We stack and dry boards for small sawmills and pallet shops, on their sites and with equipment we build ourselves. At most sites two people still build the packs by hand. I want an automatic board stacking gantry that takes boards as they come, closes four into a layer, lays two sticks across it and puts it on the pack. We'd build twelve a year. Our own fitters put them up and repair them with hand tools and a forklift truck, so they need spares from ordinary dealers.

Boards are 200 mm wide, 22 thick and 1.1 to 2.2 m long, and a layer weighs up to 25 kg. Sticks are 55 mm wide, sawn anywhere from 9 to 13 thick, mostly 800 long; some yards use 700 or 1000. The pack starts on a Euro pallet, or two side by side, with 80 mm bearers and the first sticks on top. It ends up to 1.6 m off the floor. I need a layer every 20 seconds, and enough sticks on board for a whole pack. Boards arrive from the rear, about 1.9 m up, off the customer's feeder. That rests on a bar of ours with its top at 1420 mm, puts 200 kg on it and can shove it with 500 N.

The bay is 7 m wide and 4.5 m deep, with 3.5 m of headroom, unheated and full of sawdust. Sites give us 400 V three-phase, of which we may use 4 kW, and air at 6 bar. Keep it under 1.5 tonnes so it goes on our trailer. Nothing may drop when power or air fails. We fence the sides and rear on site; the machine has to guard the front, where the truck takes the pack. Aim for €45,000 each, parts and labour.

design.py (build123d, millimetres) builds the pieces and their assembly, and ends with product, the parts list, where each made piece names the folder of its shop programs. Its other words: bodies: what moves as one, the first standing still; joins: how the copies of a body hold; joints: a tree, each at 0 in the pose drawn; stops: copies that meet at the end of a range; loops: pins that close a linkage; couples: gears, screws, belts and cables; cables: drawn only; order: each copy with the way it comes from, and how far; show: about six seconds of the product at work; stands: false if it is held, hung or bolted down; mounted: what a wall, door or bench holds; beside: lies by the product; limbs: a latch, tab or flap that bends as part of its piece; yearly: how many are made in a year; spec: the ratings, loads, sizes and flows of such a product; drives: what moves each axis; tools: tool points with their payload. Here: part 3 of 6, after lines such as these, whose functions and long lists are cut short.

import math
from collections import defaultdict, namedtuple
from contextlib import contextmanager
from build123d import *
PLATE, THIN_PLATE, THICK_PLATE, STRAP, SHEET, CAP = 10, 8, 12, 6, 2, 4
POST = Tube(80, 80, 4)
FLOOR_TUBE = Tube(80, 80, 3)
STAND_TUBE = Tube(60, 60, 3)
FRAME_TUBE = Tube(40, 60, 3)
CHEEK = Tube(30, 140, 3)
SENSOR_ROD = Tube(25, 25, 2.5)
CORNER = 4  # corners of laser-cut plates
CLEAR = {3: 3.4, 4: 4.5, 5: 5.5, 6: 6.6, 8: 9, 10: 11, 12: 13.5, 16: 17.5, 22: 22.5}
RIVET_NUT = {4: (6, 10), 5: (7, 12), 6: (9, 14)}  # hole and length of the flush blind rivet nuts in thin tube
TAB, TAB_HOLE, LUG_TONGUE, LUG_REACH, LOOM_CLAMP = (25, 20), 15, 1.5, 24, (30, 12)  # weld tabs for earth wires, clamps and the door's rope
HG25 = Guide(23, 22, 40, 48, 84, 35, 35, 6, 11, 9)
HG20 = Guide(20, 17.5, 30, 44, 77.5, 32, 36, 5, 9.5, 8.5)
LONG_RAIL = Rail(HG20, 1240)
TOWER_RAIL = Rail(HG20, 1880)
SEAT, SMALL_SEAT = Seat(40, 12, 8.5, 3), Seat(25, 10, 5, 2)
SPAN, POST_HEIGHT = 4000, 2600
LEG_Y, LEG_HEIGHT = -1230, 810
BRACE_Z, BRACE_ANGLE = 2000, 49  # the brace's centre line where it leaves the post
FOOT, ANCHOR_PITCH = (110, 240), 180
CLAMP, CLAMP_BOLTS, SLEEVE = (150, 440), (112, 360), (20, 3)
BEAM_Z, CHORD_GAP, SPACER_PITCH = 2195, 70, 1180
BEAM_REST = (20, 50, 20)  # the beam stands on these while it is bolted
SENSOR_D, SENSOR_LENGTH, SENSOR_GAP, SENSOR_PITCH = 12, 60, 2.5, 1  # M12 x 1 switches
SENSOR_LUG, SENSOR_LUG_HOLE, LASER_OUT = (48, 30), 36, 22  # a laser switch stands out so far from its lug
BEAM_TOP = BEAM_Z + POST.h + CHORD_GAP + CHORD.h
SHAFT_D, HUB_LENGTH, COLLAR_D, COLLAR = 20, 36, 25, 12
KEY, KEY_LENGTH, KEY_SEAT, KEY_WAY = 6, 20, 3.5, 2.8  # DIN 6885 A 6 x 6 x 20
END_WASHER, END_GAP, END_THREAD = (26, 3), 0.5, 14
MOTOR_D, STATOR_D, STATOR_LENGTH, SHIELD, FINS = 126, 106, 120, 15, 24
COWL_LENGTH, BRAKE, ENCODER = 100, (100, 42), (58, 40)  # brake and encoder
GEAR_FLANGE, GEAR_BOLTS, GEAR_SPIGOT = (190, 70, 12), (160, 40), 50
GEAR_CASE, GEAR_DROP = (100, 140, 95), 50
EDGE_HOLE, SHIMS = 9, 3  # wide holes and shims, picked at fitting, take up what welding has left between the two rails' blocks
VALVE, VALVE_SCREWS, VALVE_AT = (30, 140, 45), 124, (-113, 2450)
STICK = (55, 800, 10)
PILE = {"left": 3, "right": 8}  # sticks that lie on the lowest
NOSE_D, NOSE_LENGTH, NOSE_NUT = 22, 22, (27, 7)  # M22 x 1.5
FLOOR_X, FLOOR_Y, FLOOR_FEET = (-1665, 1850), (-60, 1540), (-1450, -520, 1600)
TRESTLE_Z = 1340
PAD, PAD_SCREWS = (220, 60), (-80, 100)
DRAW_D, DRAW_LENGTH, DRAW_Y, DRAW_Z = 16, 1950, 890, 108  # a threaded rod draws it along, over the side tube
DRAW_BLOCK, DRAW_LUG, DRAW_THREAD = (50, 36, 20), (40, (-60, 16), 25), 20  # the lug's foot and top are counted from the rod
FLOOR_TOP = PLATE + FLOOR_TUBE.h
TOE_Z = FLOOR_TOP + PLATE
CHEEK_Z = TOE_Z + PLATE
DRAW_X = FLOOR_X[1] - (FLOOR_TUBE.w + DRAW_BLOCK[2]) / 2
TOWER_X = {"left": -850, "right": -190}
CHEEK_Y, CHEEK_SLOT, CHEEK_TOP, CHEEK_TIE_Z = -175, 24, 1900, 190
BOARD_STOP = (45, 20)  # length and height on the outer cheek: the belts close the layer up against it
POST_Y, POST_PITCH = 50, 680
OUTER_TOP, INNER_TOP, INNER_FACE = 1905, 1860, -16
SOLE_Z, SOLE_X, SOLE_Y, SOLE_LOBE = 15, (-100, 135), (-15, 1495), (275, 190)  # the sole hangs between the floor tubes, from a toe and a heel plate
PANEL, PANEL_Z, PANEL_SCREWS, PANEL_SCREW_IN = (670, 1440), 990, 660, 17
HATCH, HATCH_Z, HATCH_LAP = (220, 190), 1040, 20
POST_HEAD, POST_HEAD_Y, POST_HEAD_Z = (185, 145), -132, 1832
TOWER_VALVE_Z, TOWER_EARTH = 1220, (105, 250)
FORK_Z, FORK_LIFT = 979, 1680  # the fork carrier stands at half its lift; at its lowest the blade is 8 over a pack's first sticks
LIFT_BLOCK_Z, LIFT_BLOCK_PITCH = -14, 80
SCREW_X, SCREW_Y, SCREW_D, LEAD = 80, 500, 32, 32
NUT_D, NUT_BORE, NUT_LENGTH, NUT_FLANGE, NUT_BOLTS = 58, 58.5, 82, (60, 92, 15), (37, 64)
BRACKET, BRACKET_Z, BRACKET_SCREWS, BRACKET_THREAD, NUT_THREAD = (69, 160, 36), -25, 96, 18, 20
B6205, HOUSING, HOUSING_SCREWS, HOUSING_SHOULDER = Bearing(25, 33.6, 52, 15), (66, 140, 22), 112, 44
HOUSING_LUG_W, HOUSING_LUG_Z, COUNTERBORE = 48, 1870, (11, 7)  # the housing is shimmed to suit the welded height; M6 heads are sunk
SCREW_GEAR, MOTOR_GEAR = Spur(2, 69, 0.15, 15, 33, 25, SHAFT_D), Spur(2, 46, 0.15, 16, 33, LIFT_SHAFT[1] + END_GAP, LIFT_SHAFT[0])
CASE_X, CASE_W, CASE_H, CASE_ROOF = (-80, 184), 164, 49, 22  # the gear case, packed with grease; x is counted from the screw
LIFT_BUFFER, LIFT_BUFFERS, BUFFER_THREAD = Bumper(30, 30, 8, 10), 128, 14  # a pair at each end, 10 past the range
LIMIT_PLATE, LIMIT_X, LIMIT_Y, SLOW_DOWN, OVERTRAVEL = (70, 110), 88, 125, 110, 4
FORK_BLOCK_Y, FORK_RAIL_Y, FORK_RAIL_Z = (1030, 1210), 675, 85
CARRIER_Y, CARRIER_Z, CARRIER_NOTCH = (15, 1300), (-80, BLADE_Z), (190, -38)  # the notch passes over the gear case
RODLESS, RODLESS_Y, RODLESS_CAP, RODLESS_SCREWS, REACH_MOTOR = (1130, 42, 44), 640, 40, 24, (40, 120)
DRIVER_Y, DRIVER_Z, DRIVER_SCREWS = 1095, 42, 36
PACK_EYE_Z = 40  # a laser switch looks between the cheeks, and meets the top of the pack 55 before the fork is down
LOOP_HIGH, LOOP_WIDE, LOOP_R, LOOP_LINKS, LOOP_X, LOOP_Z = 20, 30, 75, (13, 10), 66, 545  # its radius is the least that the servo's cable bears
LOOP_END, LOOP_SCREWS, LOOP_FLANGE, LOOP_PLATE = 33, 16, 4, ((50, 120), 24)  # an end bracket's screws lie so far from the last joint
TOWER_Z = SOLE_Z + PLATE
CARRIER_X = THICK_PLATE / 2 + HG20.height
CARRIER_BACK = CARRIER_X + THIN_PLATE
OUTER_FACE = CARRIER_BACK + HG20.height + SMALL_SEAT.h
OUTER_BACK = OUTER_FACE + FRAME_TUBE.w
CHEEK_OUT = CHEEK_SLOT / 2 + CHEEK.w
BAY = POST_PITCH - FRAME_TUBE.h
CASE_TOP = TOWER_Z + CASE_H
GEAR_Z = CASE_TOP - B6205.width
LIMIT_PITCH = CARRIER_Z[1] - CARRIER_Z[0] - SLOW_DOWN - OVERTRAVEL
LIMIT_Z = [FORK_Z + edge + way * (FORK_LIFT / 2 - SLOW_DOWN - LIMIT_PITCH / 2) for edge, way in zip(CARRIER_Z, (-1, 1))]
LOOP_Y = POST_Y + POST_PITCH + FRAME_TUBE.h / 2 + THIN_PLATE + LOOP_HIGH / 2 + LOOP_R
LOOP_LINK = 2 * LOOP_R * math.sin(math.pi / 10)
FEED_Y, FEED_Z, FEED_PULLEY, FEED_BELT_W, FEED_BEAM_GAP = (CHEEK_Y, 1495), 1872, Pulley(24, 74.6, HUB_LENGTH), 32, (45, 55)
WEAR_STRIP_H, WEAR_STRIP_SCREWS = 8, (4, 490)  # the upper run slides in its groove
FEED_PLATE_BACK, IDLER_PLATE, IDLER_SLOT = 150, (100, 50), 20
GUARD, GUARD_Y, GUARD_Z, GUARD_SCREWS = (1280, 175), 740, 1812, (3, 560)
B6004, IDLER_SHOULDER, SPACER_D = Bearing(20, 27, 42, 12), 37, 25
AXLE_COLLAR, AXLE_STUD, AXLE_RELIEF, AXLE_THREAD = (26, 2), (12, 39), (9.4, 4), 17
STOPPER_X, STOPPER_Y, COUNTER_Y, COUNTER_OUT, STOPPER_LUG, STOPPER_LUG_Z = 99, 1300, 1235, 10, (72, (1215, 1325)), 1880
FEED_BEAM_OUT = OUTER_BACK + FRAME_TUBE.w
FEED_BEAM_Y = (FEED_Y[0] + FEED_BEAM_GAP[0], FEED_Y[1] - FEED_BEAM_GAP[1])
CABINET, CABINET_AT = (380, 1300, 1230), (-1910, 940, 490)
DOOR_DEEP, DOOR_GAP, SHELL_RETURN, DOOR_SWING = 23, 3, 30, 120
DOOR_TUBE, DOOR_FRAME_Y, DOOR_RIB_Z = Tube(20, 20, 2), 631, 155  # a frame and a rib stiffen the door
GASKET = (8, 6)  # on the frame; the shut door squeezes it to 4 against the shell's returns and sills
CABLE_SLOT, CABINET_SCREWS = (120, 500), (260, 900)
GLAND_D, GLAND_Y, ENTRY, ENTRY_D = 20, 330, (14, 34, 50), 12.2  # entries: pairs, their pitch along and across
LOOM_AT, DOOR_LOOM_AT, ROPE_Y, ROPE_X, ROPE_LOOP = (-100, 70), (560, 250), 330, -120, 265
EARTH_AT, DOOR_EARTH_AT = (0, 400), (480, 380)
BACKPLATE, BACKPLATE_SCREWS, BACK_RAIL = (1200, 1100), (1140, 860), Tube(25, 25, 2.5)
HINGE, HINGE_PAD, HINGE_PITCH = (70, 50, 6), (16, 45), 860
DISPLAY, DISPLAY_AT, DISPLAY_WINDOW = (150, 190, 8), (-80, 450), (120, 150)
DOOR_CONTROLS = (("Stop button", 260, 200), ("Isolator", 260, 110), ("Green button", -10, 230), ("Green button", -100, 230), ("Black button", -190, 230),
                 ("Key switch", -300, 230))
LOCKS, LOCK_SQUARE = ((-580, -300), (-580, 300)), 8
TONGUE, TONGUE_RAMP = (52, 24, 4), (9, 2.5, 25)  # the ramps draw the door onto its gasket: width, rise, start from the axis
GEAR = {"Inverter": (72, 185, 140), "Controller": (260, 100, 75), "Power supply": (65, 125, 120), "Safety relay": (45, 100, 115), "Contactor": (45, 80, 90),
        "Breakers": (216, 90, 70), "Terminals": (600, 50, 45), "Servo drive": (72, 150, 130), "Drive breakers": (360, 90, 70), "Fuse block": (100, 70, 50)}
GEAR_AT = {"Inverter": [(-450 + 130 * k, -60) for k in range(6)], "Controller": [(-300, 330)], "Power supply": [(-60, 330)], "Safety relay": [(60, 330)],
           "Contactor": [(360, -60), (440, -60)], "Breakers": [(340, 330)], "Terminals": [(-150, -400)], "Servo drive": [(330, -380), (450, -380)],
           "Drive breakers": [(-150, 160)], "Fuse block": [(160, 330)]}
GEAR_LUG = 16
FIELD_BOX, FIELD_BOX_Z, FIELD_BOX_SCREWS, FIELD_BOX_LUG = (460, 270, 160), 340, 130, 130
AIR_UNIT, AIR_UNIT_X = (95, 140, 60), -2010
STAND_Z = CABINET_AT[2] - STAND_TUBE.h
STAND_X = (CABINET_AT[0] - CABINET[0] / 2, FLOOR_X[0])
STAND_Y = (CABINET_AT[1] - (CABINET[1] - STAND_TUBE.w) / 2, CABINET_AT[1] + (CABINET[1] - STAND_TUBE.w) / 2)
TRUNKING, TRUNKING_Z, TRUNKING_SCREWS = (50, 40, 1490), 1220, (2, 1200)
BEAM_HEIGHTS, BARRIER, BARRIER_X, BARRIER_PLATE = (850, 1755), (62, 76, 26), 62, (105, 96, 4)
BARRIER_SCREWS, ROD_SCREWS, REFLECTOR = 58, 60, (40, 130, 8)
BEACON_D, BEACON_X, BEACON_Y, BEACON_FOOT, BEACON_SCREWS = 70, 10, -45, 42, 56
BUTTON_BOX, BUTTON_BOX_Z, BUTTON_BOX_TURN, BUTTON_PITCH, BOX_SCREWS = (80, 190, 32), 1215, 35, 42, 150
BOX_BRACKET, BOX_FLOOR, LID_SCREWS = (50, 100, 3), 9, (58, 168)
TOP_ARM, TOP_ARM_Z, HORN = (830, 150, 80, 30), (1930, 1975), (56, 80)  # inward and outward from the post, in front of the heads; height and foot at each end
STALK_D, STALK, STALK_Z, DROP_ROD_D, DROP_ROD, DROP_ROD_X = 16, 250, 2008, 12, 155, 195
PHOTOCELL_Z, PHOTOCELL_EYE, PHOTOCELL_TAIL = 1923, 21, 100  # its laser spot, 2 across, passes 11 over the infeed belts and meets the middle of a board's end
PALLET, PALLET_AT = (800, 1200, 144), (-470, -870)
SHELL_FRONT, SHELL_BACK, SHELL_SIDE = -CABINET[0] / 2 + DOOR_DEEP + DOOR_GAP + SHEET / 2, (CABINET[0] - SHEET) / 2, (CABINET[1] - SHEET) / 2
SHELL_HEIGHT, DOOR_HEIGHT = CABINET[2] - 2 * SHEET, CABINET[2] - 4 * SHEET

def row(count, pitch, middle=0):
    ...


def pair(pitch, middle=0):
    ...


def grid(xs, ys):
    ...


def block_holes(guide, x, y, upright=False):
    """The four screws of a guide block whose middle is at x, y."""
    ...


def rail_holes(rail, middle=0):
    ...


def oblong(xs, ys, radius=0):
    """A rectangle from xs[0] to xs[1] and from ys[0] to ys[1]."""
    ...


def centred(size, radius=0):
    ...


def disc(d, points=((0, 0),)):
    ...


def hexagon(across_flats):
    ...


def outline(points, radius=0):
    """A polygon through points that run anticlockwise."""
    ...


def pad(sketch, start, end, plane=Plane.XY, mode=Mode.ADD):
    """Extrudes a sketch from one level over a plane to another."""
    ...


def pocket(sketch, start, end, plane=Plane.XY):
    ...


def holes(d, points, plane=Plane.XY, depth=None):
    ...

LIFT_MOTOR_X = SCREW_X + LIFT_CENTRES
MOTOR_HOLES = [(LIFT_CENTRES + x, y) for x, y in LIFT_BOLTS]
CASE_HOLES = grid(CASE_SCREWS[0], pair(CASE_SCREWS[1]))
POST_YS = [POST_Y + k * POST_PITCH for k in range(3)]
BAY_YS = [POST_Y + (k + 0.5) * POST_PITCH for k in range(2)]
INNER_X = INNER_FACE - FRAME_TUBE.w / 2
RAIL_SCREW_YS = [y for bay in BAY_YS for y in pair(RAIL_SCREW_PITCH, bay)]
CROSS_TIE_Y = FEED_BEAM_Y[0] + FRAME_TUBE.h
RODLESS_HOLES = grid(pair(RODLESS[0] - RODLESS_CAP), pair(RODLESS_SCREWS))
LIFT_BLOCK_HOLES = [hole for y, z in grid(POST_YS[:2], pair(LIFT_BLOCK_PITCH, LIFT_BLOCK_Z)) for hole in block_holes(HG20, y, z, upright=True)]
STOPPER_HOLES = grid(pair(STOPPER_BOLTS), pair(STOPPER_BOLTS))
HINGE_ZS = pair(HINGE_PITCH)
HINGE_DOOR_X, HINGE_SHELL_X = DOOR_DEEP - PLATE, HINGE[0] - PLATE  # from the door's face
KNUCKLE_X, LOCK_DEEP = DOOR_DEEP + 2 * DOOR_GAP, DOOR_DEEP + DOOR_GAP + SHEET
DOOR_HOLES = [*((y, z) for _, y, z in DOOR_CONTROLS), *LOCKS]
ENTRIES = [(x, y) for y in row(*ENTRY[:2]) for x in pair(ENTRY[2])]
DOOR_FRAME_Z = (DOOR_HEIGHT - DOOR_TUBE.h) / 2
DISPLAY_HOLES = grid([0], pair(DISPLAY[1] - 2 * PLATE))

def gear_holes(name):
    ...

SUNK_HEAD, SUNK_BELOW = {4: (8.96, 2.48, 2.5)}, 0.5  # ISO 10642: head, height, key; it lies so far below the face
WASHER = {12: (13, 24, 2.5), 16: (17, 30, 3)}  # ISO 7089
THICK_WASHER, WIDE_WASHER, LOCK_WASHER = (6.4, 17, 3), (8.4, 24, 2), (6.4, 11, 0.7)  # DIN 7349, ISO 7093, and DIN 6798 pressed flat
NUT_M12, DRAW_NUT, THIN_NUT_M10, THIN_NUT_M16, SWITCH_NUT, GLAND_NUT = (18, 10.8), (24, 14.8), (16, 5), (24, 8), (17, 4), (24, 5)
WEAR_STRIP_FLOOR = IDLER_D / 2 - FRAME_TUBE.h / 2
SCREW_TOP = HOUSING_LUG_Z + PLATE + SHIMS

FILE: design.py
def make_door_gasket():
    """Drawn at its free thickness."""
    width, thickness = GASKET
    with BuildPart() as gasket:
        extrude(centred((2 * DOOR_FRAME_Y + width, 2 * DOOR_FRAME_Z + width), width), thickness)
        pocket(centred((2 * DOOR_FRAME_Y - width, 2 * DOOR_FRAME_Z - width), SHEET), 0, thickness)
    return gasket.part


def make_hinge_leaf(on_door):
    """The door's leaf has the middle knuckle, the shell's leaf the outer two and the pin, and two noses that stop the door."""
    width, height, thickness = HINGE
    pin, middle = [(KNUCKLE_X, thickness)], pair(height / 3)
    with BuildPart() as leaf:
        extrude(oblong((0, KNUCKLE_X - thickness) if on_door else (KNUCKLE_X + thickness, width), pair(height), 3), thickness)
        for span in [middle] if on_door else [(-height / 2, middle[0] - 0.05), (middle[1] + 0.05, height / 2)]:
            pad(disc(2 * thickness - 2, pin), *span, Plane.XZ)
            pad(oblong((KNUCKLE_X, KNUCKLE_X + (-PLATE if on_door else PLATE)), (1, thickness)), *span, Plane.XZ)
        if on_door:
            pocket(disc(5.1, pin), *middle, Plane.XZ)
        else:
            pad(disc(5, pin), *pair(height), Plane.XZ)
            stop = Vector(1, 0).rotate(Axis.Z, 180 - DOOR_SWING)
            flange = Vector(-stop.Y, stop.X) * thickness
            nose = [Vector(thickness, -thickness), Vector(3 * thickness, -thickness), flange + stop * 3 * thickness, flange + stop * PLATE]
            for y in pair(height + PLATE + 1):
                pad(outline([Vector(*pin[0]) + corner for corner in nose]), *pair(PLATE, y), Plane.XZ)
            pad(oblong(pair(thickness, KNUCKLE_X + 2 * thickness), pair(height + PLATE)), 0, thickness)
        holes(CLEAR[5], grid([HINGE_DOOR_X if on_door else HINGE_SHELL_X], pair(height / 2)))
    return leaf.part


def make_cable_gland():
    with BuildPart() as gland:
        pad(disc(GLAND_D), -PLATE, 0)
        extrude(hexagon(GLAND_NUT[0]), 2 * THIN_PLATE)
        pad(disc(GLAND_D), 2 * THIN_PLATE, 3 * THIN_PLATE)
        holes(12.2, [(0, 0)])
    return gland.part


def make_entry_plate():
    """Each entry has a membrane that closes round its cable and grips it; they are drawn open"""
    with BuildPart() as plate:
        extrude(centred(CABLE_SLOT, 2 * PLATE), SHEET)
        for level in (-SHEET, SHEET):
            pad(centred((CABLE_SLOT[0] + STRAP, CABLE_SLOT[1] + STRAP), 2 * PLATE + STRAP / 2), level, level + SHEET)
        holes(ENTRY_D, ENTRIES)
    return plate.part


def make_display():
    with BuildPart() as display:
        extrude(centred(DISPLAY, 6), DISPLAY[2])
        pocket(centred((DISPLAY_WINDOW[0], DISPLAY_WINDOW[1] - 2 * PLATE), 2), DISPLAY[2] - 1, DISPLAY[2])
        pad(centred((DISPLAY_WINDOW[0] - 2, DISPLAY_WINDOW[1] - 2), CORNER), -35, 0)
        holes(CLEAR[4], DISPLAY_HOLES)
    return display.part


def make_gear(name):
    """A unit for the backplate, with two lugs and a row of terminals at top and bottom."""
    width, height, depth = GEAR[name]
    with BuildPart() as unit:
        extrude(centred((width, height + 2 * GEAR_LUG), 2), 4)
        extrude(centred((width, height), 2), 0.7 * depth)
        extrude(centred((width, 0.6 * height), 2), depth)
        holes(CLEAR[4], gear_holes(name))
    return unit.part


def make_field_box():
    """Terminal box for the towers' cables, with a mounting lug at one end."""
    width, height, depth = FIELD_BOX
    with BuildPart() as box:
        extrude(oblong((0, width), pair(height), 6), depth - 2 * PLATE)
        pad(oblong((-2, width + 2), pair(height + 4), 8), depth - 2 * PLATE, depth)
        pad(oblong((-STAND_TUBE.w, PLATE), pair(FIELD_BOX_SCREWS + 3 * PLATE), 4), FIELD_BOX_LUG, FIELD_BOX_LUG + CAP)
        holes(CLEAR[6], grid([-STAND_TUBE.w / 2 - CORNER], pair(FIELD_BOX_SCREWS)))
    return box.part


def make_trunking():
    width, depth, length = TRUNKING
    with BuildPart() as duct:
        pad(oblong(pair(width), (-depth, 0), 2), *pair(length))
        pocket(oblong(pair(width - 2 * SHEET), (SHEET - depth, -SHEET)), *pair(length))
        holes(CLEAR[5], grid([0], row(*TRUNKING_SCREWS)), Plane.XZ, 2 * SHEET)
        holes(2 * STRAP, grid([0], row(*TRUNKING_SCREWS)), Plane.XZ.offset(depth), 2 * SHEET)
        holes(2 * STRAP, grid([-depth / 2], [z - TRUNKING_Z - BUTTON_BOX[1] for z in (*BEAM_HEIGHTS, BUTTON_BOX_Z)]), Plane.YZ)
    return duct.part


def make_light_barrier():
    width, height, depth = BARRIER
    with BuildPart() as barrier:
        extrude(centred(BARRIER, 4), depth)
        pad(oblong(pair(width / 2), (-height / 2 - 24, 0), 3), 2, depth - 2)
        pad(oblong(pair(height / 2), pair(depth - 8, depth / 2), 3), 0, width / 2 + 1, Plane.YZ)
        holes(CLEAR[4], grid([0], pair(BARRIER_SCREWS)))
    return barrier.part


def make_reflector():
    """Stands as far forward of its rod as the light barrier's lens does."""
    width, height, thickness = REFLECTOR
    foot = SENSOR_ROD.w / 2
    with BuildPart() as reflector:
        extrude(oblong((-foot, foot + thickness), pair(height), 2), BARRIER_PLATE[2])
        pad(oblong((foot + 1, foot + thickness + 1), pair(height)), *pair(width, BARRIER_PLATE[2] + BARRIER[2] / 2))
        holes(CLEAR[4], grid([0], pair(ROD_SCREWS)))
    return reflector.part


def make_beacon_base():
    with BuildPart() as base:
        extrude(disc(BEACON_D), BOX_FLOOR)
        extrude(disc(36), 16)
        pad(disc(BEACON_D - 6), 16, BEACON_FOOT)
        holes(4, grid(pair(BEACON_SCREWS), [0]), Plane.XY, BOX_FLOOR)
        pad(disc(2 * THIN_PLATE - 0.5), -STRAP, 0)
        pocket(disc(THIN_PLATE), -STRAP, BEACON_FOOT / 2)
    return base.part


def make_beacon_lens():
    with BuildPart() as lens:
        extrude(disc(BEACON_D), 68)
        fillet(lens.edges().group_by(Axis.Z)[-1], 6)
        pocket(disc(BEACON_D - 12), 0, 62)
    return lens.part


def make_button_box():
    width, height, depth = BUTTON_BOX
    with BuildPart() as box:
        extrude(centred(BUTTON_BOX, 6), depth)
        pocket(centred((width - 6, height - 6), 3), BOX_FLOOR, depth)
        holes(4, grid([0], pair(BOX_SCREWS)))
        holes(2 * STRAP, [(0, depth / 2 + 2)], Plane.XZ.offset(height / 2), 4)
    return box.part


def make_button_lid():
    width, height, depth = BUTTON_BOX
    with BuildPart() as lid:
        extrude(centred(BUTTON_BOX, 6), depth)
        pocket(centred((width - 6, height - 6), 3), 0, depth - STRAP)
        holes(NOSE_D, grid([0], row(4, BUTTON_PITCH)))
        screws = grid(pair(LID_SCREWS[0]), pair(LID_SCREWS[1]))
        pocket(disc(THIN_PLATE, screws), depth - 3, depth)
        pad(disc(STRAP, screws), depth - 3, depth - 1)
        for x, y in screws:
            pocket(oblong(pair(STRAP, x), pair(1, y)), depth - 2, depth)
    return lid.part


def make_horn():
    """Calls for a pallet change."""
    width, height = HORN
    with BuildPart() as horn:
        extrude(outline([(-width / 2 + STRAP, -PLATE), (width / 2 - STRAP, -PLATE), (width / 2 - STRAP, 2 * PLATE), (0.75 * width, height + 2 * PLATE),
                         (-0.75 * width, height + 2 * PLATE),
                         (STRAP - width / 2, 2 * PLATE)]), 3 * PLATE)
        pocket(disc(5, grid(pair(width / 2), [0])), 0, PLATE)
    return horn.part


def make_photocell():
    """An M18 photocell in a slit clamp for a 12 mm rod; the clamp's screw is left off"""
    with BuildPart() as cell:
        pad(oblong((-20, 20), (-14, 34), 3), -16, 16)
        pad(disc(18, [(PHOTOCELL_EYE, 0)]), -35, PHOTOCELL_TAIL, Plane.YZ)
        holes(DROP_ROD_D, [(0, 0)])
        pocket(oblong(pair(1.5), (-14, 0)), -16, 16)
    return cell.part


# ---------------------------------------------------------------- the work


def make_pallet():
    """EN 13698-1 Euro pallet."""
    width, length, height = PALLET
    board, wide, narrow = 22, 145, 100
    runners = ((-(width - narrow) / 2, narrow), (0, wide), ((width - narrow) / 2, narrow))
    with BuildPart() as pallet:
        for x, size in runners:
            pad(oblong(pair(size, x), pair(length)), 0, board)
            for y in row(3, (length - wide) / 2):
                pad(oblong(pair(size, x), pair(wide, y)), board, height - 2 * board)
        for y in row(3, (length - wide) / 2):
            pad(oblong(pair(width), pair(wide, y)), height - 2 * board, height - board)
        for x, size in zip(row(5, (width - wide) / 4), (wide, narrow, wide, narrow, wide)):
            pad(oblong(pair(size, x), pair(length)), height - board, height)
    return pallet.part


def make_pile(side):
    """The sticks that wait in a magazine, as one block"""
    return make_timber((*STICK[:2], PILE[side] * STICK[2]))


def make_timber(size):
    with BuildPart() as timber:
        extrude(centred(size), size[2])
    return timber.part


# ---------------------------------------------------------------- where the pieces go, and in what order

X, Y, Z = Vector(1, 0, 0), Vector(0, 1, 0), Vector(0, 0, 1)
SIDES = {"left": 1, "right": -1}  # the way toward the middle
ARCH_PARTS = ("rear", "crown", "front")
places, bodies, named = defaultdict(list), defaultdict(list), {}
joins, order, mounted = [], [], []
benches = [order]


class Station:
    """The frame of a sub-assembly. With hand = -1 it is the mirror image, built from the same pieces."""

    def __init__(self, origin=(0, 0, 0), hand=1, body="frame"):
        self.origin, self.hand, self.body = Vector(origin), hand, body

    def on(self, body, origin=(0, 0, 0)):
        return Station(self.point(origin), self.hand, body)

    def way(self, vector):
        x, y, z = vector
        return Vector(self.hand * x, y, z)

    def point(self, at):
        return self.origin + self.way(at)

    def place(self, piece, at, x=X, z=Z):
        places[piece].append((Plane(self.point(at), self.way(x), self.way(z)), self.hand))
        bodies[self.body].append(f"{piece}-{len(places[piece])}")
        return bodies[self.body][-1]

    def step(self, copies, *moves):
        """A step of the assembly; the moves lead from the copies' place outward."""
        ways = [self.way(move) for move in moves]
        how = {"path": ways} if len(ways) > 1 else {"from": ways[0].normalized(), "travel": ways[0].length} if ways else {}
        benches[-1].append({"put": copies, **how})
        return copies

    def add(self, piece, at, *moves, x=X, z=Z, weld=()):
        copy = self.place(piece, at, x, z)
        self.step([copy], *moves)
        joins.extend([copy, other, "weld"] for other in weld)
        return copy

    def wind(self, piece, at, x, z, how):
        copy = self.place(piece, at, x, z)
        benches[-1].append({"put": [copy], "in_place": how})
        return copy

    def several(self, piece, points, z, travel):
        """Round pieces that go on along their own axes."""
        return self.step([self.place(piece, at, Plane((0, 0, 0), z_dir=z).x_dir, z) for at in points], z * travel)

    def screws(self, piece, points, head):
        return self.several(piece, points, head, int(piece.rpartition("x")[2]) + 2)

    def through(self, piece, origin, x, z, points, level):
        """Screws at the points of a sketch that lies at origin, with their heads at that level over it."""
        plane = Plane(origin, x, z)
        return self.screws(piece, [plane.from_local_coords((u, v, level)) for u, v in points], z)

    def rivet_nuts(self, d, points, out, hosts):
        nuts = self.several(f"Rivet nut M{d}", points, out, RIVET_NUT[d][1] + 2)
        joins.extend([nut, host, "crimp"] for nut, host in zip(nuts, hosts))

    def clinch_nuts(self, points, back, sheet):
        joins.extend([nut, sheet, "press"] for nut in self.several("Clinch nut M4", points, back, 5))

    def tab(self, name, at, out, up, host):
        """Welds a tab on edge; up is the side that takes the screw."""
        joins.append([host, self.add("Weld tab", Vector(at) - up * STRAP, out * 20, x=out, z=up), "weld"])
        named[name] = self, Vector(at) + out * TAB_HOLE, out, up

    @contextmanager
    def aside(self, name, *moves):
        """Builds a group on the bench, then puts it in."""
        benches.append([])
        yield
        steps = benches.pop()
        benches[-1].append({"group": name, "steps": steps})
        self.step(["@" + name], *moves)


def copies(piece, shape):
    """Each copy in its place; one on a mirrored station is turned over about its plane of symmetry."""
    middle = shape.bounding_box().center()
    off = shape.center(CenterOf.MASS) - middle
    turns = [(off.Y, Pos(0, -2 * middle.Y, 0)), (off.X, Pos(2 * middle.X, 0, 0) * Rot(0, 0, 180)), (off.Z, Pos(0, 0, 2 * middle.Z) * Rot(180, 0, 0))]
    over = min(turns, key=lambda turn: round(abs(turn[0]), 3))[1]
    return [plane.location * (over if hand < 0 else Location()) * shape for plane, hand in places[piece]]


def fit_guide(fixed, moving, rail_piece, rail, origin, x, z, stations, slide, *way_in):
    """A rail with its blocks. It is screwed down through the free holes, then the blocks are slid aside for the rest."""
    guide, origin = rail.guide, Vector(origin)
    size, screw = ("25", "Cap screw M6x20") if guide is HG25 else ("20", "Cap screw M5x16")
    blocks = [station.place(f"Block size {size}", origin + x * along, x, z) for station, along in zip(moving, stations)]
    fixed.step([fixed.place(rail_piece, origin, x, z), *blocks], *way_in or [z * 50])
    covered = [hole for hole in rail_holes(rail) if any(abs(hole - along) < (guide.block_l + guide.sink_d) / 2 for along in stations)]
    for spots in ([hole for hole in rail_holes(rail) if hole not in covered], covered):
        fixed.through(screw, origin, x, z, grid(spots, [0]), guide.rail_h - guide.sink)
    benches[-1][-1]["aside"] = {block: fixed.way(x * slide) for block in blocks}


def fit_motor(fixed, turning, kind, origin, x, z, radial, length, drop):
    """A motor as it is sold: frame, shaft, and brake and encoder under the cowl."""
    tail = Vector(origin) - z * length - z.cross(x) * drop
    case, shaft = fixed.place(kind, origin, x, z), turning.place(f"{kind} shaft", origin, radial, z)
    rest = [fixed.place(f"{kind} {part}", tail - z * level, x, -z) for part, level in (("brake", 0), ("encoder", BRAKE[1]), ("cowl", 0))]
    fixed.step([case, shaft, *rest], -z * 70)
    return [case, shaft]


def fit_gearmotor(fixed, turning, origin, x, z, radial):
    unit = fit_motor(fixed, turning, "Gearmotor", origin, x, z, radial, GEAR_CASE[2] + SHIELD + STATOR_LENGTH, GEAR_DROP)
    fixed.through("Cap screw M8x20", origin, x, -z, grid(pair(GEAR_BOLTS[0]), pair(GEAR_BOLTS[1])), GEAR_FLANGE[2])
    return unit


def fit_end_washer(station, at, axis, screw="Cap screw M6x16"):
    station.several("End washer", [at], axis, 10)
    station.screws(screw, [at + axis * END_WASHER[1]], axis)


def fit_hub(turning, piece, shoulder, axis, radial, d, length, key="Key", screw="Cap screw M6x16"):
    """Key, wheel, end washer and screw."""
    turning.add(key, shoulder + axis * length / 2 + radial * (d / 2 - KEY_SEAT), radial * 8, x=axis, z=radial)
    wheel = turning.add(piece, shoulder, axis * (length + 2), x=radial, z=axis)
    fit_end_washer(turning, shoulder + axis * length, axis, screw)
    return wheel


def fit_laser(station, face, way, out=LASER_OUT):
    """A laser switch that looks out from the face of its lug, and its lock nut."""
    station.several("Laser switch", [face + way * out], -way, SENSOR_LENGTH)
    station.several("Switch nut", [face], way, out + 2)


def fit_bearing(inner, outer, name, at, z, move):
    x = Plane((0, 0, 0), z_dir=z).x_dir
    return inner.step([inner.place(f"{name} inner ring", at, x, z), outer.place(f"{name} outer ring", at, x, z)], move)


def fit_on_tab(name, piece, *way_out):
    station, at, out, up = named[name]
    station.add(piece, at, up * 10, *way_out, x=out, z=up)
    for fastener, level in (("Lock washer M6", LUG_TONGUE), ("Button screw M6x10", LUG_TONGUE + LOCK_WASHER[2])):
        station.add(fastener, at + up * level, up * 24, *way_out, x=out, z=up)


def anchor(station, points):
    mounted.extend(station.several("Floor anchor", [(x, y, 0) for x, y in points], Z, 30))


def stand_on(station, at, post):
    foot = station.add("Foot", (*at, 0), -Z * 30, weld=post)
    mounted.append(foot)
    return [(at[0], y) for y in pair(ANCHOR_PITCH, at[1])]

def build_floor_frame():
    floor, level, anchors = Station(), PLATE + FLOOR_TUBE.h / 2, []
    ends = (FLOOR_X[0] + FLOOR_TUBE.w / 2, FLOOR_X[1] - FLOOR_TUBE.w / 2)

    def long_tube(y, z, *moves, weld=()):
        tube = floor.add("Long tube", (FLOOR_X[0] + CAP, y, z), *moves, x=Y, z=X, weld=weld)
        caps = [floor.add("Floor tube cap", (x, y, z), way * 20, x=Y, z=X, weld=[tube]) for x, way in ((FLOOR_X[0], -X), (FLOOR_X[1] - CAP, X))]
        return tube, caps[0]

    front, _ = long_tube(FLOOR_Y[0], level)
    sides = [floor.add("Side tube", (x, FLOOR_Y[1] - FLOOR_TUBE.w / 2, level), Y * 50, z=-Y, weld=[front]) for x in ends]
    rear, rear_cap = long_tube(FLOOR_Y[1], level, Y * 50, weld=sides)
    for tube, y in zip((front, rear), FLOOR_Y):
        for x in FLOOR_FEET:
            anchors += stand_on(floor, (x, y), [tube])
        floor.add("Tower pad", (TOWER_X["left"] - sum(PAD_SCREWS) / 2, y, FLOOR_TOP), Z * 30, weld=[tube])
        floor.add("Tower track", (TOWER_X["right"] + PAD_SCREWS[0], y, FLOOR_TOP), Z * 30, x=Y, z=X, weld=[tube])
    floor.add("Draw block", (DRAW_X, DRAW_Y, FLOOR_TOP), Z * 30, x=Y, z=X, weld=sides[1:])
    legs = [floor.add("Trestle leg", (x, FLOOR_Y[1], FLOOR_TOP), Z * 50, weld=[rear]) for x in ends]
    long_tube(FLOOR_Y[1], TRESTLE_Z + FLOOR_TUBE.h / 2, Z * 50, weld=legs)

    # The cabinet's stand reaches out to the left.
    arms, stand_legs, level, leg_x = [], [], STAND_Z + STAND_TUBE.h / 2, STAND_X[1] - STAND_TUBE.w / 2
    for y, frame in zip(STAND_Y, (sides[0], rear_cap)):
        leg = floor.add("Stand leg", (leg_x, y, PLATE), -X * 50, weld=[frame])
        anchors += stand_on(floor, (leg_x, y), [leg])
        stand_legs.append(leg)
        arms.append(floor.add("Stand arm", (STAND_X[0] + CAP, y, level), Z * 50, x=Y, z=X, weld=[leg]))
        for x in (STAND_X[0], STAND_X[1] - CAP):
            floor.add("Stand cap", (x, y, level), Z * 70, x=Y, z=X, weld=arms[-1:])
    rails = {x: floor.add("Stand rail", (x, STAND_Y[1] - STAND_TUBE.w / 2, level), Z * 70, z=-Y, weld=arms) for x in pair(CABINET_SCREWS[0], CABINET_AT[0])}
    floor.tab("frame earth", (CABINET_AT[0], STAND_Y[0] + STAND_TUBE.w / 2, level), Y, -Z, arms[0])
    fit_on_tab("frame earth", "Cable lug")
    for x, rail in rails.items():
        floor.rivet_nuts(6, [(x, y, CABINET_AT[2]) for y in pair(CABINET_SCREWS[1], CABINET_AT[1])], Z, [rail] * 2)
    floor.rivet_nuts(6, [(leg_x, STAND_Y[0] - STAND_TUBE.h / 2, z) for z in pair(FIELD_BOX_SCREWS, FIELD_BOX_Z)], -Y, stand_legs[:1] * 2)
    floor.rivet_nuts(6, [(x, STAND_Y[0], STAND_Z) for x in pair(AIR_UNIT[0] - 2 * PLATE, AIR_UNIT_X)], -Z, arms[:1] * 2)
    return anchors


def panel_nuts(tower, posts, x, out):
    for post, y, ways in zip(posts, POST_YS, ((1,), (-1, 1), (-1,))):
        spots = [(x, y + way * PANEL_SCREW_IN, z) for way, z in grid(ways, row(3, PANEL_SCREWS, PANEL_Z))]
        tower.rivet_nuts(5, spots, out, [post] * len(spots))


def fit_fork_lift(tower, carrier, side):
    """Screw, gears and motor are built up on their case, which is then screwed to the sole from above."""
    spindle, rotor = tower.on(f"{side} screw"), tower.on(f"{side} lift motor")
    foot, seat, flange = Vector(SCREW_X, SCREW_Y, TOWER_Z), Vector(SCREW_X, SCREW_Y, BRACKET_Z), Vector(LIFT_MOTOR_X, SCREW_Y, CASE_TOP)
    shoulder, housing_screws = Vector(SCREW_X, SCREW_Y, GEAR_Z), grid([SCREW_X], pair(HOUSING_SCREWS, SCREW_Y))
    with tower.aside(f"{side} lift drive", Z * 2, -X * 400):
        housings = [tower.add("Gear case", foot)]
        bearings = [fit_bearing(spindle, tower, "Screw bearing", shoulder, Z, Z * 20)]
        motor = fit_motor(tower, rotor, "Lift motor", flange, X, -Z, -X, SHIELD + STATOR_LENGTH, 0)
        tower.screws("Cap screw M6x25", [foot + Vector(x, y, CASE_H - CASE_ROOF + COUNTERBORE[1]) for x, y in MOTOR_HOLES], -Z)
        small = fit_hub(rotor, "Motor gear", flange, -Z, -X, MOTOR_GEAR.bore, MOTOR_GEAR.length, "Motor key", "Button screw M6x16")
        tower.several("Buffer", [foot + Y * y + Z * CASE_H for y in pair(LIFT_BUFFERS)], Z, 12)
        screw, nut = tower.step([spindle.place("Ball screw", shoulder, -X, -Z), carrier.place("Ball nut", seat - Z * NUT_FLANGE[2])], Z * 80)
        large = fit_hub(spindle, "Screw gear", shoulder, -Z, -X, SCREW_GEAR.bore, SCREW_GEAR.length, screw="Button screw M6x16")
        carrier.add("Nut bracket", seat, Z * 980)
        carrier.through("Button screw M8x30", seat, X, -Z, grid(pair(NUT_BOLTS[0]), pair(NUT_BOLTS[1])), NUT_FLANGE[2])
        carrier.several("Buffer", [seat + Y * y + Z * BRACKET[2] for y in pair(LIFT_BUFFERS)], Z, 12)
    tower.through("Cap screw M8x60", foot, X, Z, CASE_HOLES, CASE_H)
    bearings.append(fit_bearing(spindle, tower, "Screw bearing", (SCREW_X, SCREW_Y, SCREW_TOP), Z, Z * 20))
    tower.several("Shim pack", [(x, y, SCREW_TOP - SHIMS) for x, y in housing_screws], Z, 60)
    housings.append(tower.add("Bearing housing", (SCREW_X, SCREW_Y, SCREW_TOP + HOUSING[2]), Z * 30, z=-Z))
    for (inner, outer), housing in zip(bearings, housings):
        joins.extend([[inner, screw, "press"], [outer, housing, "press"]])
    tower.through("Cap screw M6x25", (0, 0, SCREW_TOP), X, Z, housing_screws, HOUSING[2] - COUNTERBORE[1])
    switches = [z for end in LIMIT_Z for z in pair(LIMIT_PITCH, end)]
    tower.several("Home switch", [(CARRIER_BACK + SENSOR_GAP, LIMIT_Y, z) for z in switches], X, SENSOR_LENGTH)
    tower.several("Switch nut", [(LIMIT_X, LIMIT_Y, z) for z in switches], -X, SENSOR_LENGTH)
    return dict(screw=screw, nut=nut, motor=motor, large=large, small=small)


# Where the carrier's chain is screwed on: its fixed end, and its moving end on the carrier as drawn
LOOP_ENDS = [Vector(0, y - LOOP_HIGH / 2, LOOP_Z + count * LOOP_LINK + LOOP_END) for y, count in zip(pair(2 * LOOP_R, LOOP_Y), LOOP_LINKS)]


def build_tower(side):
    tower = Station((TOWER_X[side], 0, 0), -SIDES[side])
    carrier, fork = tower.on(f"{side} carrier", (0, 0, FORK_Z)), tower.on(f"{side} fork", (0, 0, FORK_Z))
    feed, idler, stopper = (tower.on(f"{side} {part}") for part in ("feed pulley", "idler", "stopper"))
    outer_x, feed_x, cheek_x = OUTER_FACE + FRAME_TUBE.w / 2, OUTER_BACK + FRAME_TUBE.w / 2, CHEEK_OUT - CHEEK.w / 2
    low_rail, high_rail, rail_z = TOWER_Z + FRAME_TUBE.h / 2, INNER_TOP - FRAME_TUBE.h / 2, FORK_Z + LIFT_BLOCK_Z
    strip = Vector(feed_x, sum(FEED_BEAM_Y) / 2, FEED_Z + FRAME_TUBE.h / 2)

    def capped(piece, at, top, *moves, weld=()):
        post = tower.add(piece, (*at, CHEEK_Z if piece == "Cheek" else TOWER_Z), *moves, weld=weld)
        return post, tower.add("Cheek cap" if piece == "Cheek" else "Tower cap", (*at, top - CAP), Z * 20, weld=[post])

    with tower.aside(f"{side} tower", Z * 120, -Y * 2000):
        # Outer frame, welded on the sole
        sole = tower.add("Sole", (0, 0, SOLE_Z))
        risers = [tower.add("Sole riser", (0, y, 0), Z * 20, z=-Y, weld=[sole]) for y in (SOLE_Y[0] + PLATE, SOLE_Y[1])]
        toe, _ = (tower.add(piece, (0, 0, TOE_Z), Z * 20, weld=[riser]) for piece, riser in zip(("Toe plate", "Heel plate"), risers))
        posts = [capped("Outer post", (outer_x, y), OUTER_TOP, Z * 50, weld=[sole])[0] for y in POST_YS]
        for post, y in zip(posts, POST_YS[:2]):
            tower.add("Tower seat", (OUTER_FACE, y, rail_z), -X * 20, x=Y, weld=[post])
        rail = tower.add("Frame rail", (outer_x, BAY_YS[1] + BAY / 2, low_rail), X * 60, z=-Y, weld=[sole, *posts[1:]])
        if side == "right":
            tower.add("Draw lug", (OUTER_BACK, DRAW_Y, DRAW_Z), X * 20, x=Y, z=X, weld=[rail])
        cheek, cap = capped("Cheek", (cheek_x, CHEEK_Y), CHEEK_TOP, Z * 50, weld=[toe])
        tower.add("Board stop", (cheek_x, CHEEK_Y - CHEEK.h / 2 + BOARD_STOP[0], CHEEK_TOP), Z * 20, z=-Y, weld=[cap])
        head = tower.add("Post head", (CHEEK_OUT, POST_HEAD_Y, POST_HEAD_Z), X * 20, x=Y, z=X, weld=[cheek])
        tie = tower.add("Cross tie", (CHEEK_OUT + THIN_PLATE, CROSS_TIE_Y, FEED_Z), X * 20, x=Y, z=X, weld=[head])
        beam = tower.add("Feed beam", (feed_x, FEED_BEAM_Y[1], FEED_Z), X * 50, z=-Y, weld=[tie, *posts])
        tower.add("Feed motor plate", (FEED_BEAM_OUT, FEED_Y[0], FEED_Z), X * 20, x=Y, z=X, weld=[beam])
        plate = tower.add("Idler plate", (FEED_BEAM_OUT, FEED_Y[1], FEED_Z), X * 20, x=Y, z=X, weld=[beam])
        tension = Vector(FEED_BEAM_OUT, FEED_Y[1] + IDLER_PLATE[1] + THIN_PLATE, FEED_Z)
        tower.add("Tension lug", tension, Y * 20, z=-Y, weld=[plate])
        tower.add("Rear strap", (0, RAIL_SCREW_YS[-1], INNER_TOP), -X * 20, weld=[beam])
        tower.add("Stopper lug", (0, 0, STOPPER_LUG_Z), -X * 20, weld=[beam])
        for y in pair(HOUSING_SCREWS, SCREW_Y):
            tower.add("Housing lug", (SCREW_X, y, HOUSING_LUG_Z), -X * 20, weld=[beam])
        for z in LIMIT_Z:
            tower.add("Limit plate", (LIMIT_X, POST_Y + FRAME_TUBE.h / 2, z), Y * 20, x=Y, z=X, weld=posts[:1])
        tower.add("Chain plate", LOOP_ENDS[0], Y * 20, z=-Y, weld=posts[1:2])
        tower.tab(f"{side} tower earth", (*TOWER_EARTH, TOWER_Z), Z, X, sole)
        fit_on_tab(f"{side} tower earth", "Cable lug")
        tower.rivet_nuts(5, [(FEED_BEAM_OUT, y, FEED_Z) for y in row(*GUARD_SCREWS, GUARD_Y)], X, [beam] * GUARD_SCREWS[0])
        tower.rivet_nuts(4, [strip + Y * y for y in row(*WEAR_STRIP_SCREWS)], Z, [beam] * WEAR_STRIP_SCREWS[0])
        panel_nuts(tower, posts, OUTER_BACK, X)

        # Fork lift
        for y in POST_YS[:2]:
            fit_guide(tower, [tower.on(carrier.body)] * 2, "Tower rail", TOWER_RAIL, (OUTER_FACE - SMALL_SEAT.h, y, rail_z), Z, -X, pair(LIFT_BLOCK_PITCH), 200)
        lift = fit_fork_lift(tower, carrier, side)

        # Fork reach
        face, eye = Vector(CARRIER_X, 0, 0), Vector(0, CARRIER_Y[0] + CORNER, PACK_EYE_Z)
        with carrier.aside(f"{side} fork carrier", -X * 60):
            plate = carrier.add("Fork carrier", face, x=Y, z=X)
            carrier.add("Sensor lug", face + eye, -X * 20, x=-X, z=Y, weld=[plate])
            carrier.add("Chain lug", LOOP_ENDS[1] - Z * FORK_Z, X * 20, z=-Y, weld=[plate])
        carrier.screws("Button screw M5x14", [(CARRIER_X, y, z) for y, z in LIFT_BLOCK_HOLES], -X)
        carrier.screws("Button screw M8x20", [(CARRIER_X, y, BRACKET_Z + BRACKET[2] / 2) for y in pair(BRACKET_SCREWS, SCREW_Y)], -X)
        fit_laser(carrier, eye, -Y)
        for station, end in zip((tower, tower.on(carrier.body)), LOOP_ENDS):
            station.add("Carrier chain end", end + X * LOOP_X, X * 100, z=Y)
            station.screws("Button screw M5x12", [end + X * x + Y * LOOP_FLANGE for x in pair(LOOP_SCREWS, LOOP_X)], Y)
        fit_guide(carrier, [fork] * 2, "Long rail", LONG_RAIL, (CARRIER_X, FORK_RAIL_Y, FORK_RAIL_Z), Y, -X, [y - FORK_RAIL_Y for y in FORK_BLOCK_Y], -400)
        rodless = [carrier.place("Rodless cylinder", face + Y * RODLESS_Y, -Y, -X), fork.place("Rodless driver", face + Y * DRIVER_Y, -Y, -X)]
        carrier.step([*rodless, carrier.place("Reach motor", face + Vector(-RODLESS[2] / 2, RODLESS_Y + RODLESS[0] / 2), X, Y)], -X * 50)
        carrier.through("Cap screw M5x50", face + Y * RODLESS_Y, -Y, -X, RODLESS_HOLES, RODLESS[2])
        face = Vector(-THICK_PLATE / 2, 0, 0)
        tine = fork.add("Fork", face, -X * 30, x=Y, z=X)
        fork.screws("Cap screw M5x18", [(face.X, y, z) for block in FORK_BLOCK_Y for y, z in block_holes(HG20, block, FORK_RAIL_Z)], -X)
        fork.screws("Cap screw M5x18", [(face.X, y, DRIVER_Z) for y in pair(DRIVER_SCREWS, DRIVER_Y)], -X)

        # Infeed belt, counter and stopper
        flange = Vector(FEED_BEAM_OUT + PLATE, FEED_Y[0], FEED_Z)
        gearmotor = fit_gearmotor(tower, feed, flange, -Y, -X, Z)
        pulley = fit_hub(feed, "Feed pulley", flange - X * COLLAR, -X, Z, SHAFT_D, HUB_LENGTH)
        collar = Vector(FEED_BEAM_OUT, FEED_Y[1], FEED_Z)
        rim = collar - X * AXLE_COLLAR[1]
        tower.several("Idler axle", [collar], -X, 45)
        tower.add("Tension block", collar + X * PLATE, X * 35, x=Y, z=X)
        tower.several("Washer M12", [collar + X * 2 * PLATE], X, 25)
        tower.several("Lock nut M12", [collar + X * (2 * PLATE + WASHER[12][2])], X, 20)
        with tower.aside(f"{side} idler", -X * 45):
            wheel = idler.add("Idler", rim, x=Y, z=-X)
            _, first = fit_bearing(tower, idler, "Idler bearing", rim, -X, X * 15)
            tower.several("Idler spacer", [rim - X * B6004.width], -X, 30)
            _, second = fit_bearing(tower, idler, "Idler bearing", rim - X * (FEED_PULLEY.width - B6004.width), -X, -X * 15)
            joins.extend([[first, wheel, "press"], [second, wheel, "press"]])
        fit_end_washer(tower, rim - X * FEED_PULLEY.width, -X)
        tower.add("Wear strip", strip, Z * 20, x=Y)
        tower.screws("Sunk screw M4x16", [strip + Y * y + Z * (WEAR_STRIP_FLOOR - SUNK_BELOW) for y in row(*WEAR_STRIP_SCREWS)], Z)
        feed_belt = tower.wind("Feed belt", (feed_x, FEED_Y[0], FEED_Z), Y, X, "wound")
        tower.screws("Cap screw M6x35", [tension + X * 1.5 * PLATE], Y)
        under = Vector(STOPPER_X, STOPPER_Y, STOPPER_LUG_Z)
        hold_back = tower.step([tower.place("Stopper cylinder", under), stopper.place("Stopper rod", under)], -Z * 60, -X * 150)
        tower.through("Button screw M6x20", under, X, Z, STOPPER_HOLES, PLATE)
        fit_laser(tower, Vector(STOPPER_X, COUNTER_Y, STOPPER_LUG_Z + PLATE), Z, COUNTER_OUT)

        # Inner frame, screwed on when the fork is in
        with tower.aside(f"{side} inner frame", -X * 120):
            posts = [capped("Inner post", (INNER_X, POST_YS[0]), INNER_TOP)[0]]
            for bay, y in zip(BAY_YS, POST_YS[1:]):
                rails = [tower.add("Frame rail", (INNER_X, bay + BAY / 2, z), Y * 50, x=x, z=-Y, weld=posts[-1:]) for z, x in ((low_rail, -X), (high_rail, X))]
                posts.append(capped("Inner post", (INNER_X, y), INNER_TOP, Y * 50, weld=rails)[0])
            ties = [tower.add("Cheek tie", (INNER_X, POST_Y - FRAME_TUBE.h / 2, z), -Y * 50, z=-Y, weld=posts[:1]) for z in (CHEEK_TIE_Z, high_rail)]
            inner_cheek, _ = capped("Cheek", (-cheek_x, CHEEK_Y), CHEEK_TOP, -Y * 50, weld=ties)
            panel_nuts(tower, posts, INNER_FACE - FRAME_TUBE.w, -X)
        tower.several("Cap screw M6x12", [(INNER_X, y, TOWER_Z + FRAME_TUBE.wall) for y in RAIL_SCREW_YS], Z, 2 * FRAME_TUBE.h)
        tower.several("Cap screw M6x10", [(INNER_X, RAIL_SCREW_YS[-1], INNER_TOP - FRAME_TUBE.wall)], -Z, 2 * FRAME_TUBE.h)
        valve = Vector(SIDES[side] * cheek_x, CHEEK_Y + CHEEK.h / 2, TOWER_VALVE_Z)
        tower.rivet_nuts(4, [valve + Z * z for z in pair(VALVE_SCREWS)], Y, [cheek if side == "left" else inner_cheek] * 2)
        tower.add("Valve block", valve, Y * 20, z=Y)
        tower.through("Cap screw M4x20", valve, X, Y, grid([0], pair(VALVE_SCREWS)), PLATE)

        for piece, x, out in (("Outer panel", OUTER_BACK, X), ("Inner panel", INNER_FACE - FRAME_TUBE.w, -X)):
            for y in BAY_YS:
                along = Z.cross(out)
                with tower.aside(f"{side} {piece.lower()} at {y:g}", out * 4, Z * 50, out * 200):
                    panel = tower.add(piece, (x, y, PANEL_Z), x=along, z=out)
                    tower.clinch_nuts([(x, y, z) for z in pair(HATCH[1] - HATCH_LAP, HATCH_Z)], -out, panel)
                tower.through("Button screw M5x12", (x, y, PANEL_Z), along, out, grid(pair(POST_PITCH - 2 * PANEL_SCREW_IN), row(3, PANEL_SCREWS)), SHEET)
                hatch = Vector(x, y, HATCH_Z) + out * SHEET
                tower.add("Hatch", hatch, out * 20, x=along, z=out)
                tower.through("Button screw M4x6", hatch, along, out, grid([0], pair(HATCH[1] - HATCH_LAP)), SHEET)
        tower.add("Belt guard", (FEED_BEAM_OUT, GUARD_Y, GUARD_Z), X * 20, x=Y, z=X)
        tower.screws("Button screw M5x12", [(FEED_BEAM_OUT + SHEET, y, FEED_Z) for y in row(*GUARD_SCREWS, GUARD_Y)], X)
    for piece, z in (("Wide washer M8", CHEEK_Z), ("Cap screw M8x20", CHEEK_Z + WIDE_WASHER[2])):
        for x, y in grid(PAD_SCREWS, FLOOR_Y):
            tower.add(piece, (x, y, z), Z * 100, X * math.copysign(100, x), Y * math.copysign(500, y))
    named[side, "tower"] = dict(station=tower, rodless=rodless, fork=tine, gearmotor=gearmotor, pulley=pulley, idler=wheel, feed_belt=feed_belt,
                                stopper=hold_back, **lift)


def fit_draw_rod():
    """With the right tower's four screws out, the outer nut draws it toward longer boards, and the inner one pushes it back. The rod comes off before the machine runs."""
    floor, lug = Station((0, DRAW_Y, DRAW_Z)), TOWER_X["right"] + OUTER_BACK + DRAW_LUG[2]
    floor.several("Draw nut", [X * lug], X, 20)
    floor.several("Washer M16", [X * DRAW_X], -X, 20)
    floor.several("Draw nut", [X * (DRAW_X - WASHER[DRAW_D][2])], -X, 20)
    floor.several("Draw rod", [X * (lug - DRAW_THREAD + DRAW_LENGTH)], X, DRAW_LENGTH)
    floor.several("Washer M16", [X * (DRAW_X + DRAW_BLOCK[2])], X, 80)
    floor.several("Draw nut", [X * (DRAW_X + DRAW_BLOCK[2] + WASHER[DRAW_D][2])], X, 80)


def build_cabinet():
    cabinet, (deep, wide, high) = Station(Vector(CABINET_AT) + Z * CABINET[2] / 2), CABINET

    def hinge_pads(station, x, sheet):
        for z in HINGE_ZS:
            station.add("Hinge pad", (x - deep / 2, wide / 2 - SHEET, z), -Y * 50, z=-Y, weld=[sheet])

    with cabinet.aside("cabinet", Z * 100):
        shell = cabinet.add("Cabinet shell", (0, 0, 0))
        hinge_pads(cabinet, HINGE_SHELL_X, shell)
        rails = {y: cabinet.add("Backplate rail", ((deep - BACK_RAIL.w) / 2 - SHEET, y, 0), -X * 30, weld=[shell]) for y in pair(BACKPLATE_SCREWS[0])}
        cabinet.tab("shell loom", (LOOM_AT[0], wide / 2 - SHEET, LOOM_AT[1]), -Y, Z, shell)
        bottom = cabinet.add("Cabinet floor", (0, 0, -high / 2), -Z * 20, weld=[shell])
        cabinet.tab("shell earth", (*EARTH_AT, SHEET - high / 2), Z, -X, bottom)
        roof = cabinet.add("Cabinet roof", (0, 0, high / 2 - SHEET), Z * 20, weld=[shell])
        cabinet.tab("roof rope", (ROPE_X, ROPE_Y, high / 2 - SHEET), -Z, -Y, roof)
        for sheet, z in zip((bottom, roof), pair(SHELL_HEIGHT - SHELL_RETURN)):
            cabinet.add("Cabinet sill", (SHELL_FRONT - SHEET / 2, 0, z), -X * 40, x=Y, z=X, weld=[sheet])
        for y, rail in rails.items():
            cabinet.rivet_nuts(6, [(deep / 2 - SHEET - BACK_RAIL.w, y, z) for z in pair(BACKPLATE_SCREWS[1])], -X, [rail] * 2)
    for x, y in grid(pair(CABINET_SCREWS[0]), pair(CABINET_SCREWS[1])):
        cabinet.add("Button screw M6x16", (x, y, SHEET - high / 2), Z * 60, -X * deep)
    cabinet.add("Entry plate", (0, 0, -high / 2), Z * 20)
    cabinet.several("Cable gland", [(0, GLAND_Y, -high / 2)], -Z, 15)
    cabinet.several("Gland nut", [(0, GLAND_Y, SHEET - high / 2)], Z, 15)
    back = Vector(deep / 2 - SHEET - BACK_RAIL.w, 0, 0)
    with cabinet.aside("switchgear", -X * deep):
        plate = cabinet.add("Backplate", back, x=-Y, z=-X)
        cabinet.clinch_nuts([back - Y * u + Z * (v + z) for name, spots in GEAR_AT.items() for u, v in spots for _, z in gear_holes(name)], X, plate)
        for name, spots in GEAR_AT.items():
            for u, v in spots:
                at = back - X * SHEET - Y * u + Z * v
                cabinet.add(name, at, -X * 30, x=-Y, z=-X)
                cabinet.through("Cap screw M4x8", at, -Y, -X, gear_holes(name), CAP)
    cabinet.through("Button screw M6x16", back, -Y, -X, grid(pair(BACKPLATE_SCREWS[0]), pair(BACKPLATE_SCREWS[1])), SHEET)
    for name, piece in (("shell earth", "Cable lug"), ("shell loom", "Loom clamp"), ("roof rope", "Rope eye")):
        fit_on_tab(name, piece, named[name][2] * 80, -X * deep)
    face = -X * deep / 2
    door = cabinet.on("door")
    with cabinet.aside("door", Y * 15, -X * 100):
        skin = door.add("Cabinet door", face)
        hinge_pads(door, HINGE_DOOR_X, skin)
        inside = face + X * (SHEET + DOOR_TUBE.w / 2)
        stiles = [door.add("Door stile", inside + Vector(0, y, -DOOR_HEIGHT / 2), X * 30, weld=[skin]) for y in pair(2 * DOOR_FRAME_Y)]
        rails = [door.add("Door rail", inside + Vector(0, DOOR_FRAME_Y - DOOR_TUBE.w / 2, z), X * 30, z=-Y, weld=[skin, *stiles])
                 for z in (*pair(2 * DOOR_FRAME_Z), DOOR_RIB_Z)]
        tabs = (("door earth", DOOR_EARTH_AT, "Cable lug"), ("door loom", DOOR_LOOM_AT, "Loom clamp"), ("door rope", (ROPE_Y, high / 2 - 60), "Rope eye"))
        for (name, at, _), up in zip(tabs, (Z, Z, -Y)):
            door.tab(name, face + Vector(SHEET, *at), X, up, skin)
        gasket = door.add("Door gasket", inside + X * DOOR_TUBE.w / 2, X * 20, x=Y, z=X)
        joins.extend([gasket, tube, "glue"] for tube in (*stiles, *rails[:2]))
        door.clinch_nuts([face + Vector(SHEET, DISPLAY_AT[0] + y, DISPLAY_AT[1] + z) for y, z in DISPLAY_HOLES], X, skin)
        for name, _, piece in tabs:
            fit_on_tab(name, piece)
        for name, y, z in DOOR_CONTROLS:
            door.add(name, face + Y * y + Z * z, -X * 45, x=-Y, z=-X)
        locks = [(cabinet.on(f"{name} lock"), face + Vector(0, *at)) for name, at in zip(("lower", "upper"), LOCKS)]
        for lock, at in locks:
            named[lock.body] = at, door.step([door.place("Door lock", at, -Y, -X), lock.place("Lock spindle", at, -Y, -X)], -X * 45)
        door.several("Nut M22", [face + Vector(SHEET, y, z) for y, z in DOOR_HOLES], X, 45)
        for lock, at in locks:
            named["tongue"] = lock.add("Lock tongue", at + X * LOCK_DEEP, X * 10, x=-Y, z=X)
            lock.screws("Button screw M5x8", [at + X * (LOCK_DEEP + TONGUE[2])], X)
        display = face + Vector(0, *DISPLAY_AT)
        door.add("Display", display, -X * 40, x=-Y, z=-X)
        door.through("Cap screw M4x12", display, -Y, -X, DISPLAY_HOLES, DISPLAY[2])
    for z in HINGE_ZS:
        hinge = face + Y * wide / 2 + Z * z
        leaf, _ = cabinet.step([cabinet.place("Shell hinge leaf", hinge, z=Y), door.place("Door hinge leaf", hinge, z=Y)], Y * 20)
        for station, x in ((door, HINGE_DOOR_X), (cabinet, HINGE_SHELL_X)):
            station.through("Button screw M5x14", hinge, X, Y, grid([x], pair(HINGE[1] / 2)), HINGE[2])
    named["door"] = cabinet.point(face + Vector(KNUCKLE_X, wide / 2 + HINGE[2], 0)), shell, [skin, leaf]

    floor, front = Station(), STAND_Y[0] - STAND_TUBE.h / 2
    floor.add("Field box", (STAND_X[1] + CORNER, front + FIELD_BOX_LUG, FIELD_BOX_Z), -Y * 200, z=-Y)
    floor.screws("Button screw M6x16", [(STAND_X[1] - STAND_TUBE.w / 2, front - CAP, z) for z in pair(FIELD_BOX_SCREWS, FIELD_BOX_Z)], -Y)
    floor.add("Air unit", (AIR_UNIT_X, STAND_Y[0], STAND_Z), -Z * 30)
    floor.screws("Button screw M6x20", [(x, STAND_Y[0], STAND_Z - STRAP) for x in pair(AIR_UNIT[0] - 2 * PLATE, AIR_UNIT_X)], -Z)


def build_side_frame(side):
    frame, angle = Station((-SIDES[side] * SPAN / 2, 0, 0), -SIDES[side]), math.radians(BRACE_ANGLE)
    with frame.aside(f"{side} side frame", Z * 100):
        post = frame.add("Main post", (0, 0, PLATE))
        brace = frame.add("Brace", (0, -POST.h / 2, BRACE_Z), -Y * 50, x=Vector(0, -math.sin(angle), math.cos(angle)),
                          z=Vector(0, -math.cos(angle), -math.sin(angle)), weld=[post])
        leg = frame.add("Front leg", (0, LEG_Y, PLATE), -Y * 50, weld=[brace])
        anchors = []
        for tube, y, top in ((post, 0, POST_HEIGHT), (leg, LEG_Y, LEG_HEIGHT)):
            anchors += stand_on(frame, (0, y), [tube])
            frame.add("Post cap", (0, y, top - CAP), Z * 20, weld=[tube])
        plate = frame.add("Clamp plate", (POST.w / 2, 0, (BEAM_Z + BEAM_TOP) / 2), X * 20, x=Y, z=X, weld=[post])
        for y, z in grid(pair(CLAMP_BOLTS[0]), pair(CLAMP_BOLTS[1], (BEAM_Z + BEAM_TOP) / 2)):
            frame.add("Clamp sleeve", (-POST.w / 2, y, z), -X * 90, x=Y, z=X, weld=[plate])
        frame.add("Beam rest", (-(POST.w + BEAM_REST[0]) / 2, 0, (BEAM_Z + BEAM_TOP - CLAMP[1]) / 2 - BEAM_REST[2]), -X * 20, weld=[post])
        if side == "left":
            stalk = frame.add("Stalk", (-POST.w / 2, 0, STALK_Z), -X * 20, x=Y, z=-X, weld=[post])
            rod = Vector(-POST.w / 2 - DROP_ROD_X, -(STALK_D + DROP_ROD_D) / 2, STALK_Z - 2 * DROP_ROD / 3)
            drop = frame.add("Drop rod", rod, -Y * 20, weld=[stalk])
            frame.tab("portal earth", (0, POST.h / 2, FLOOR_TOP + POST.h), Y, Z, post)
            fit_on_tab("portal earth", "Cable lug")
    if side == "left":
        joins.append([frame.add("Photocell", (rod.X, rod.Y, PHOTOCELL_Z), -Z * 70), drop, "clamp"])
    return frame, anchors
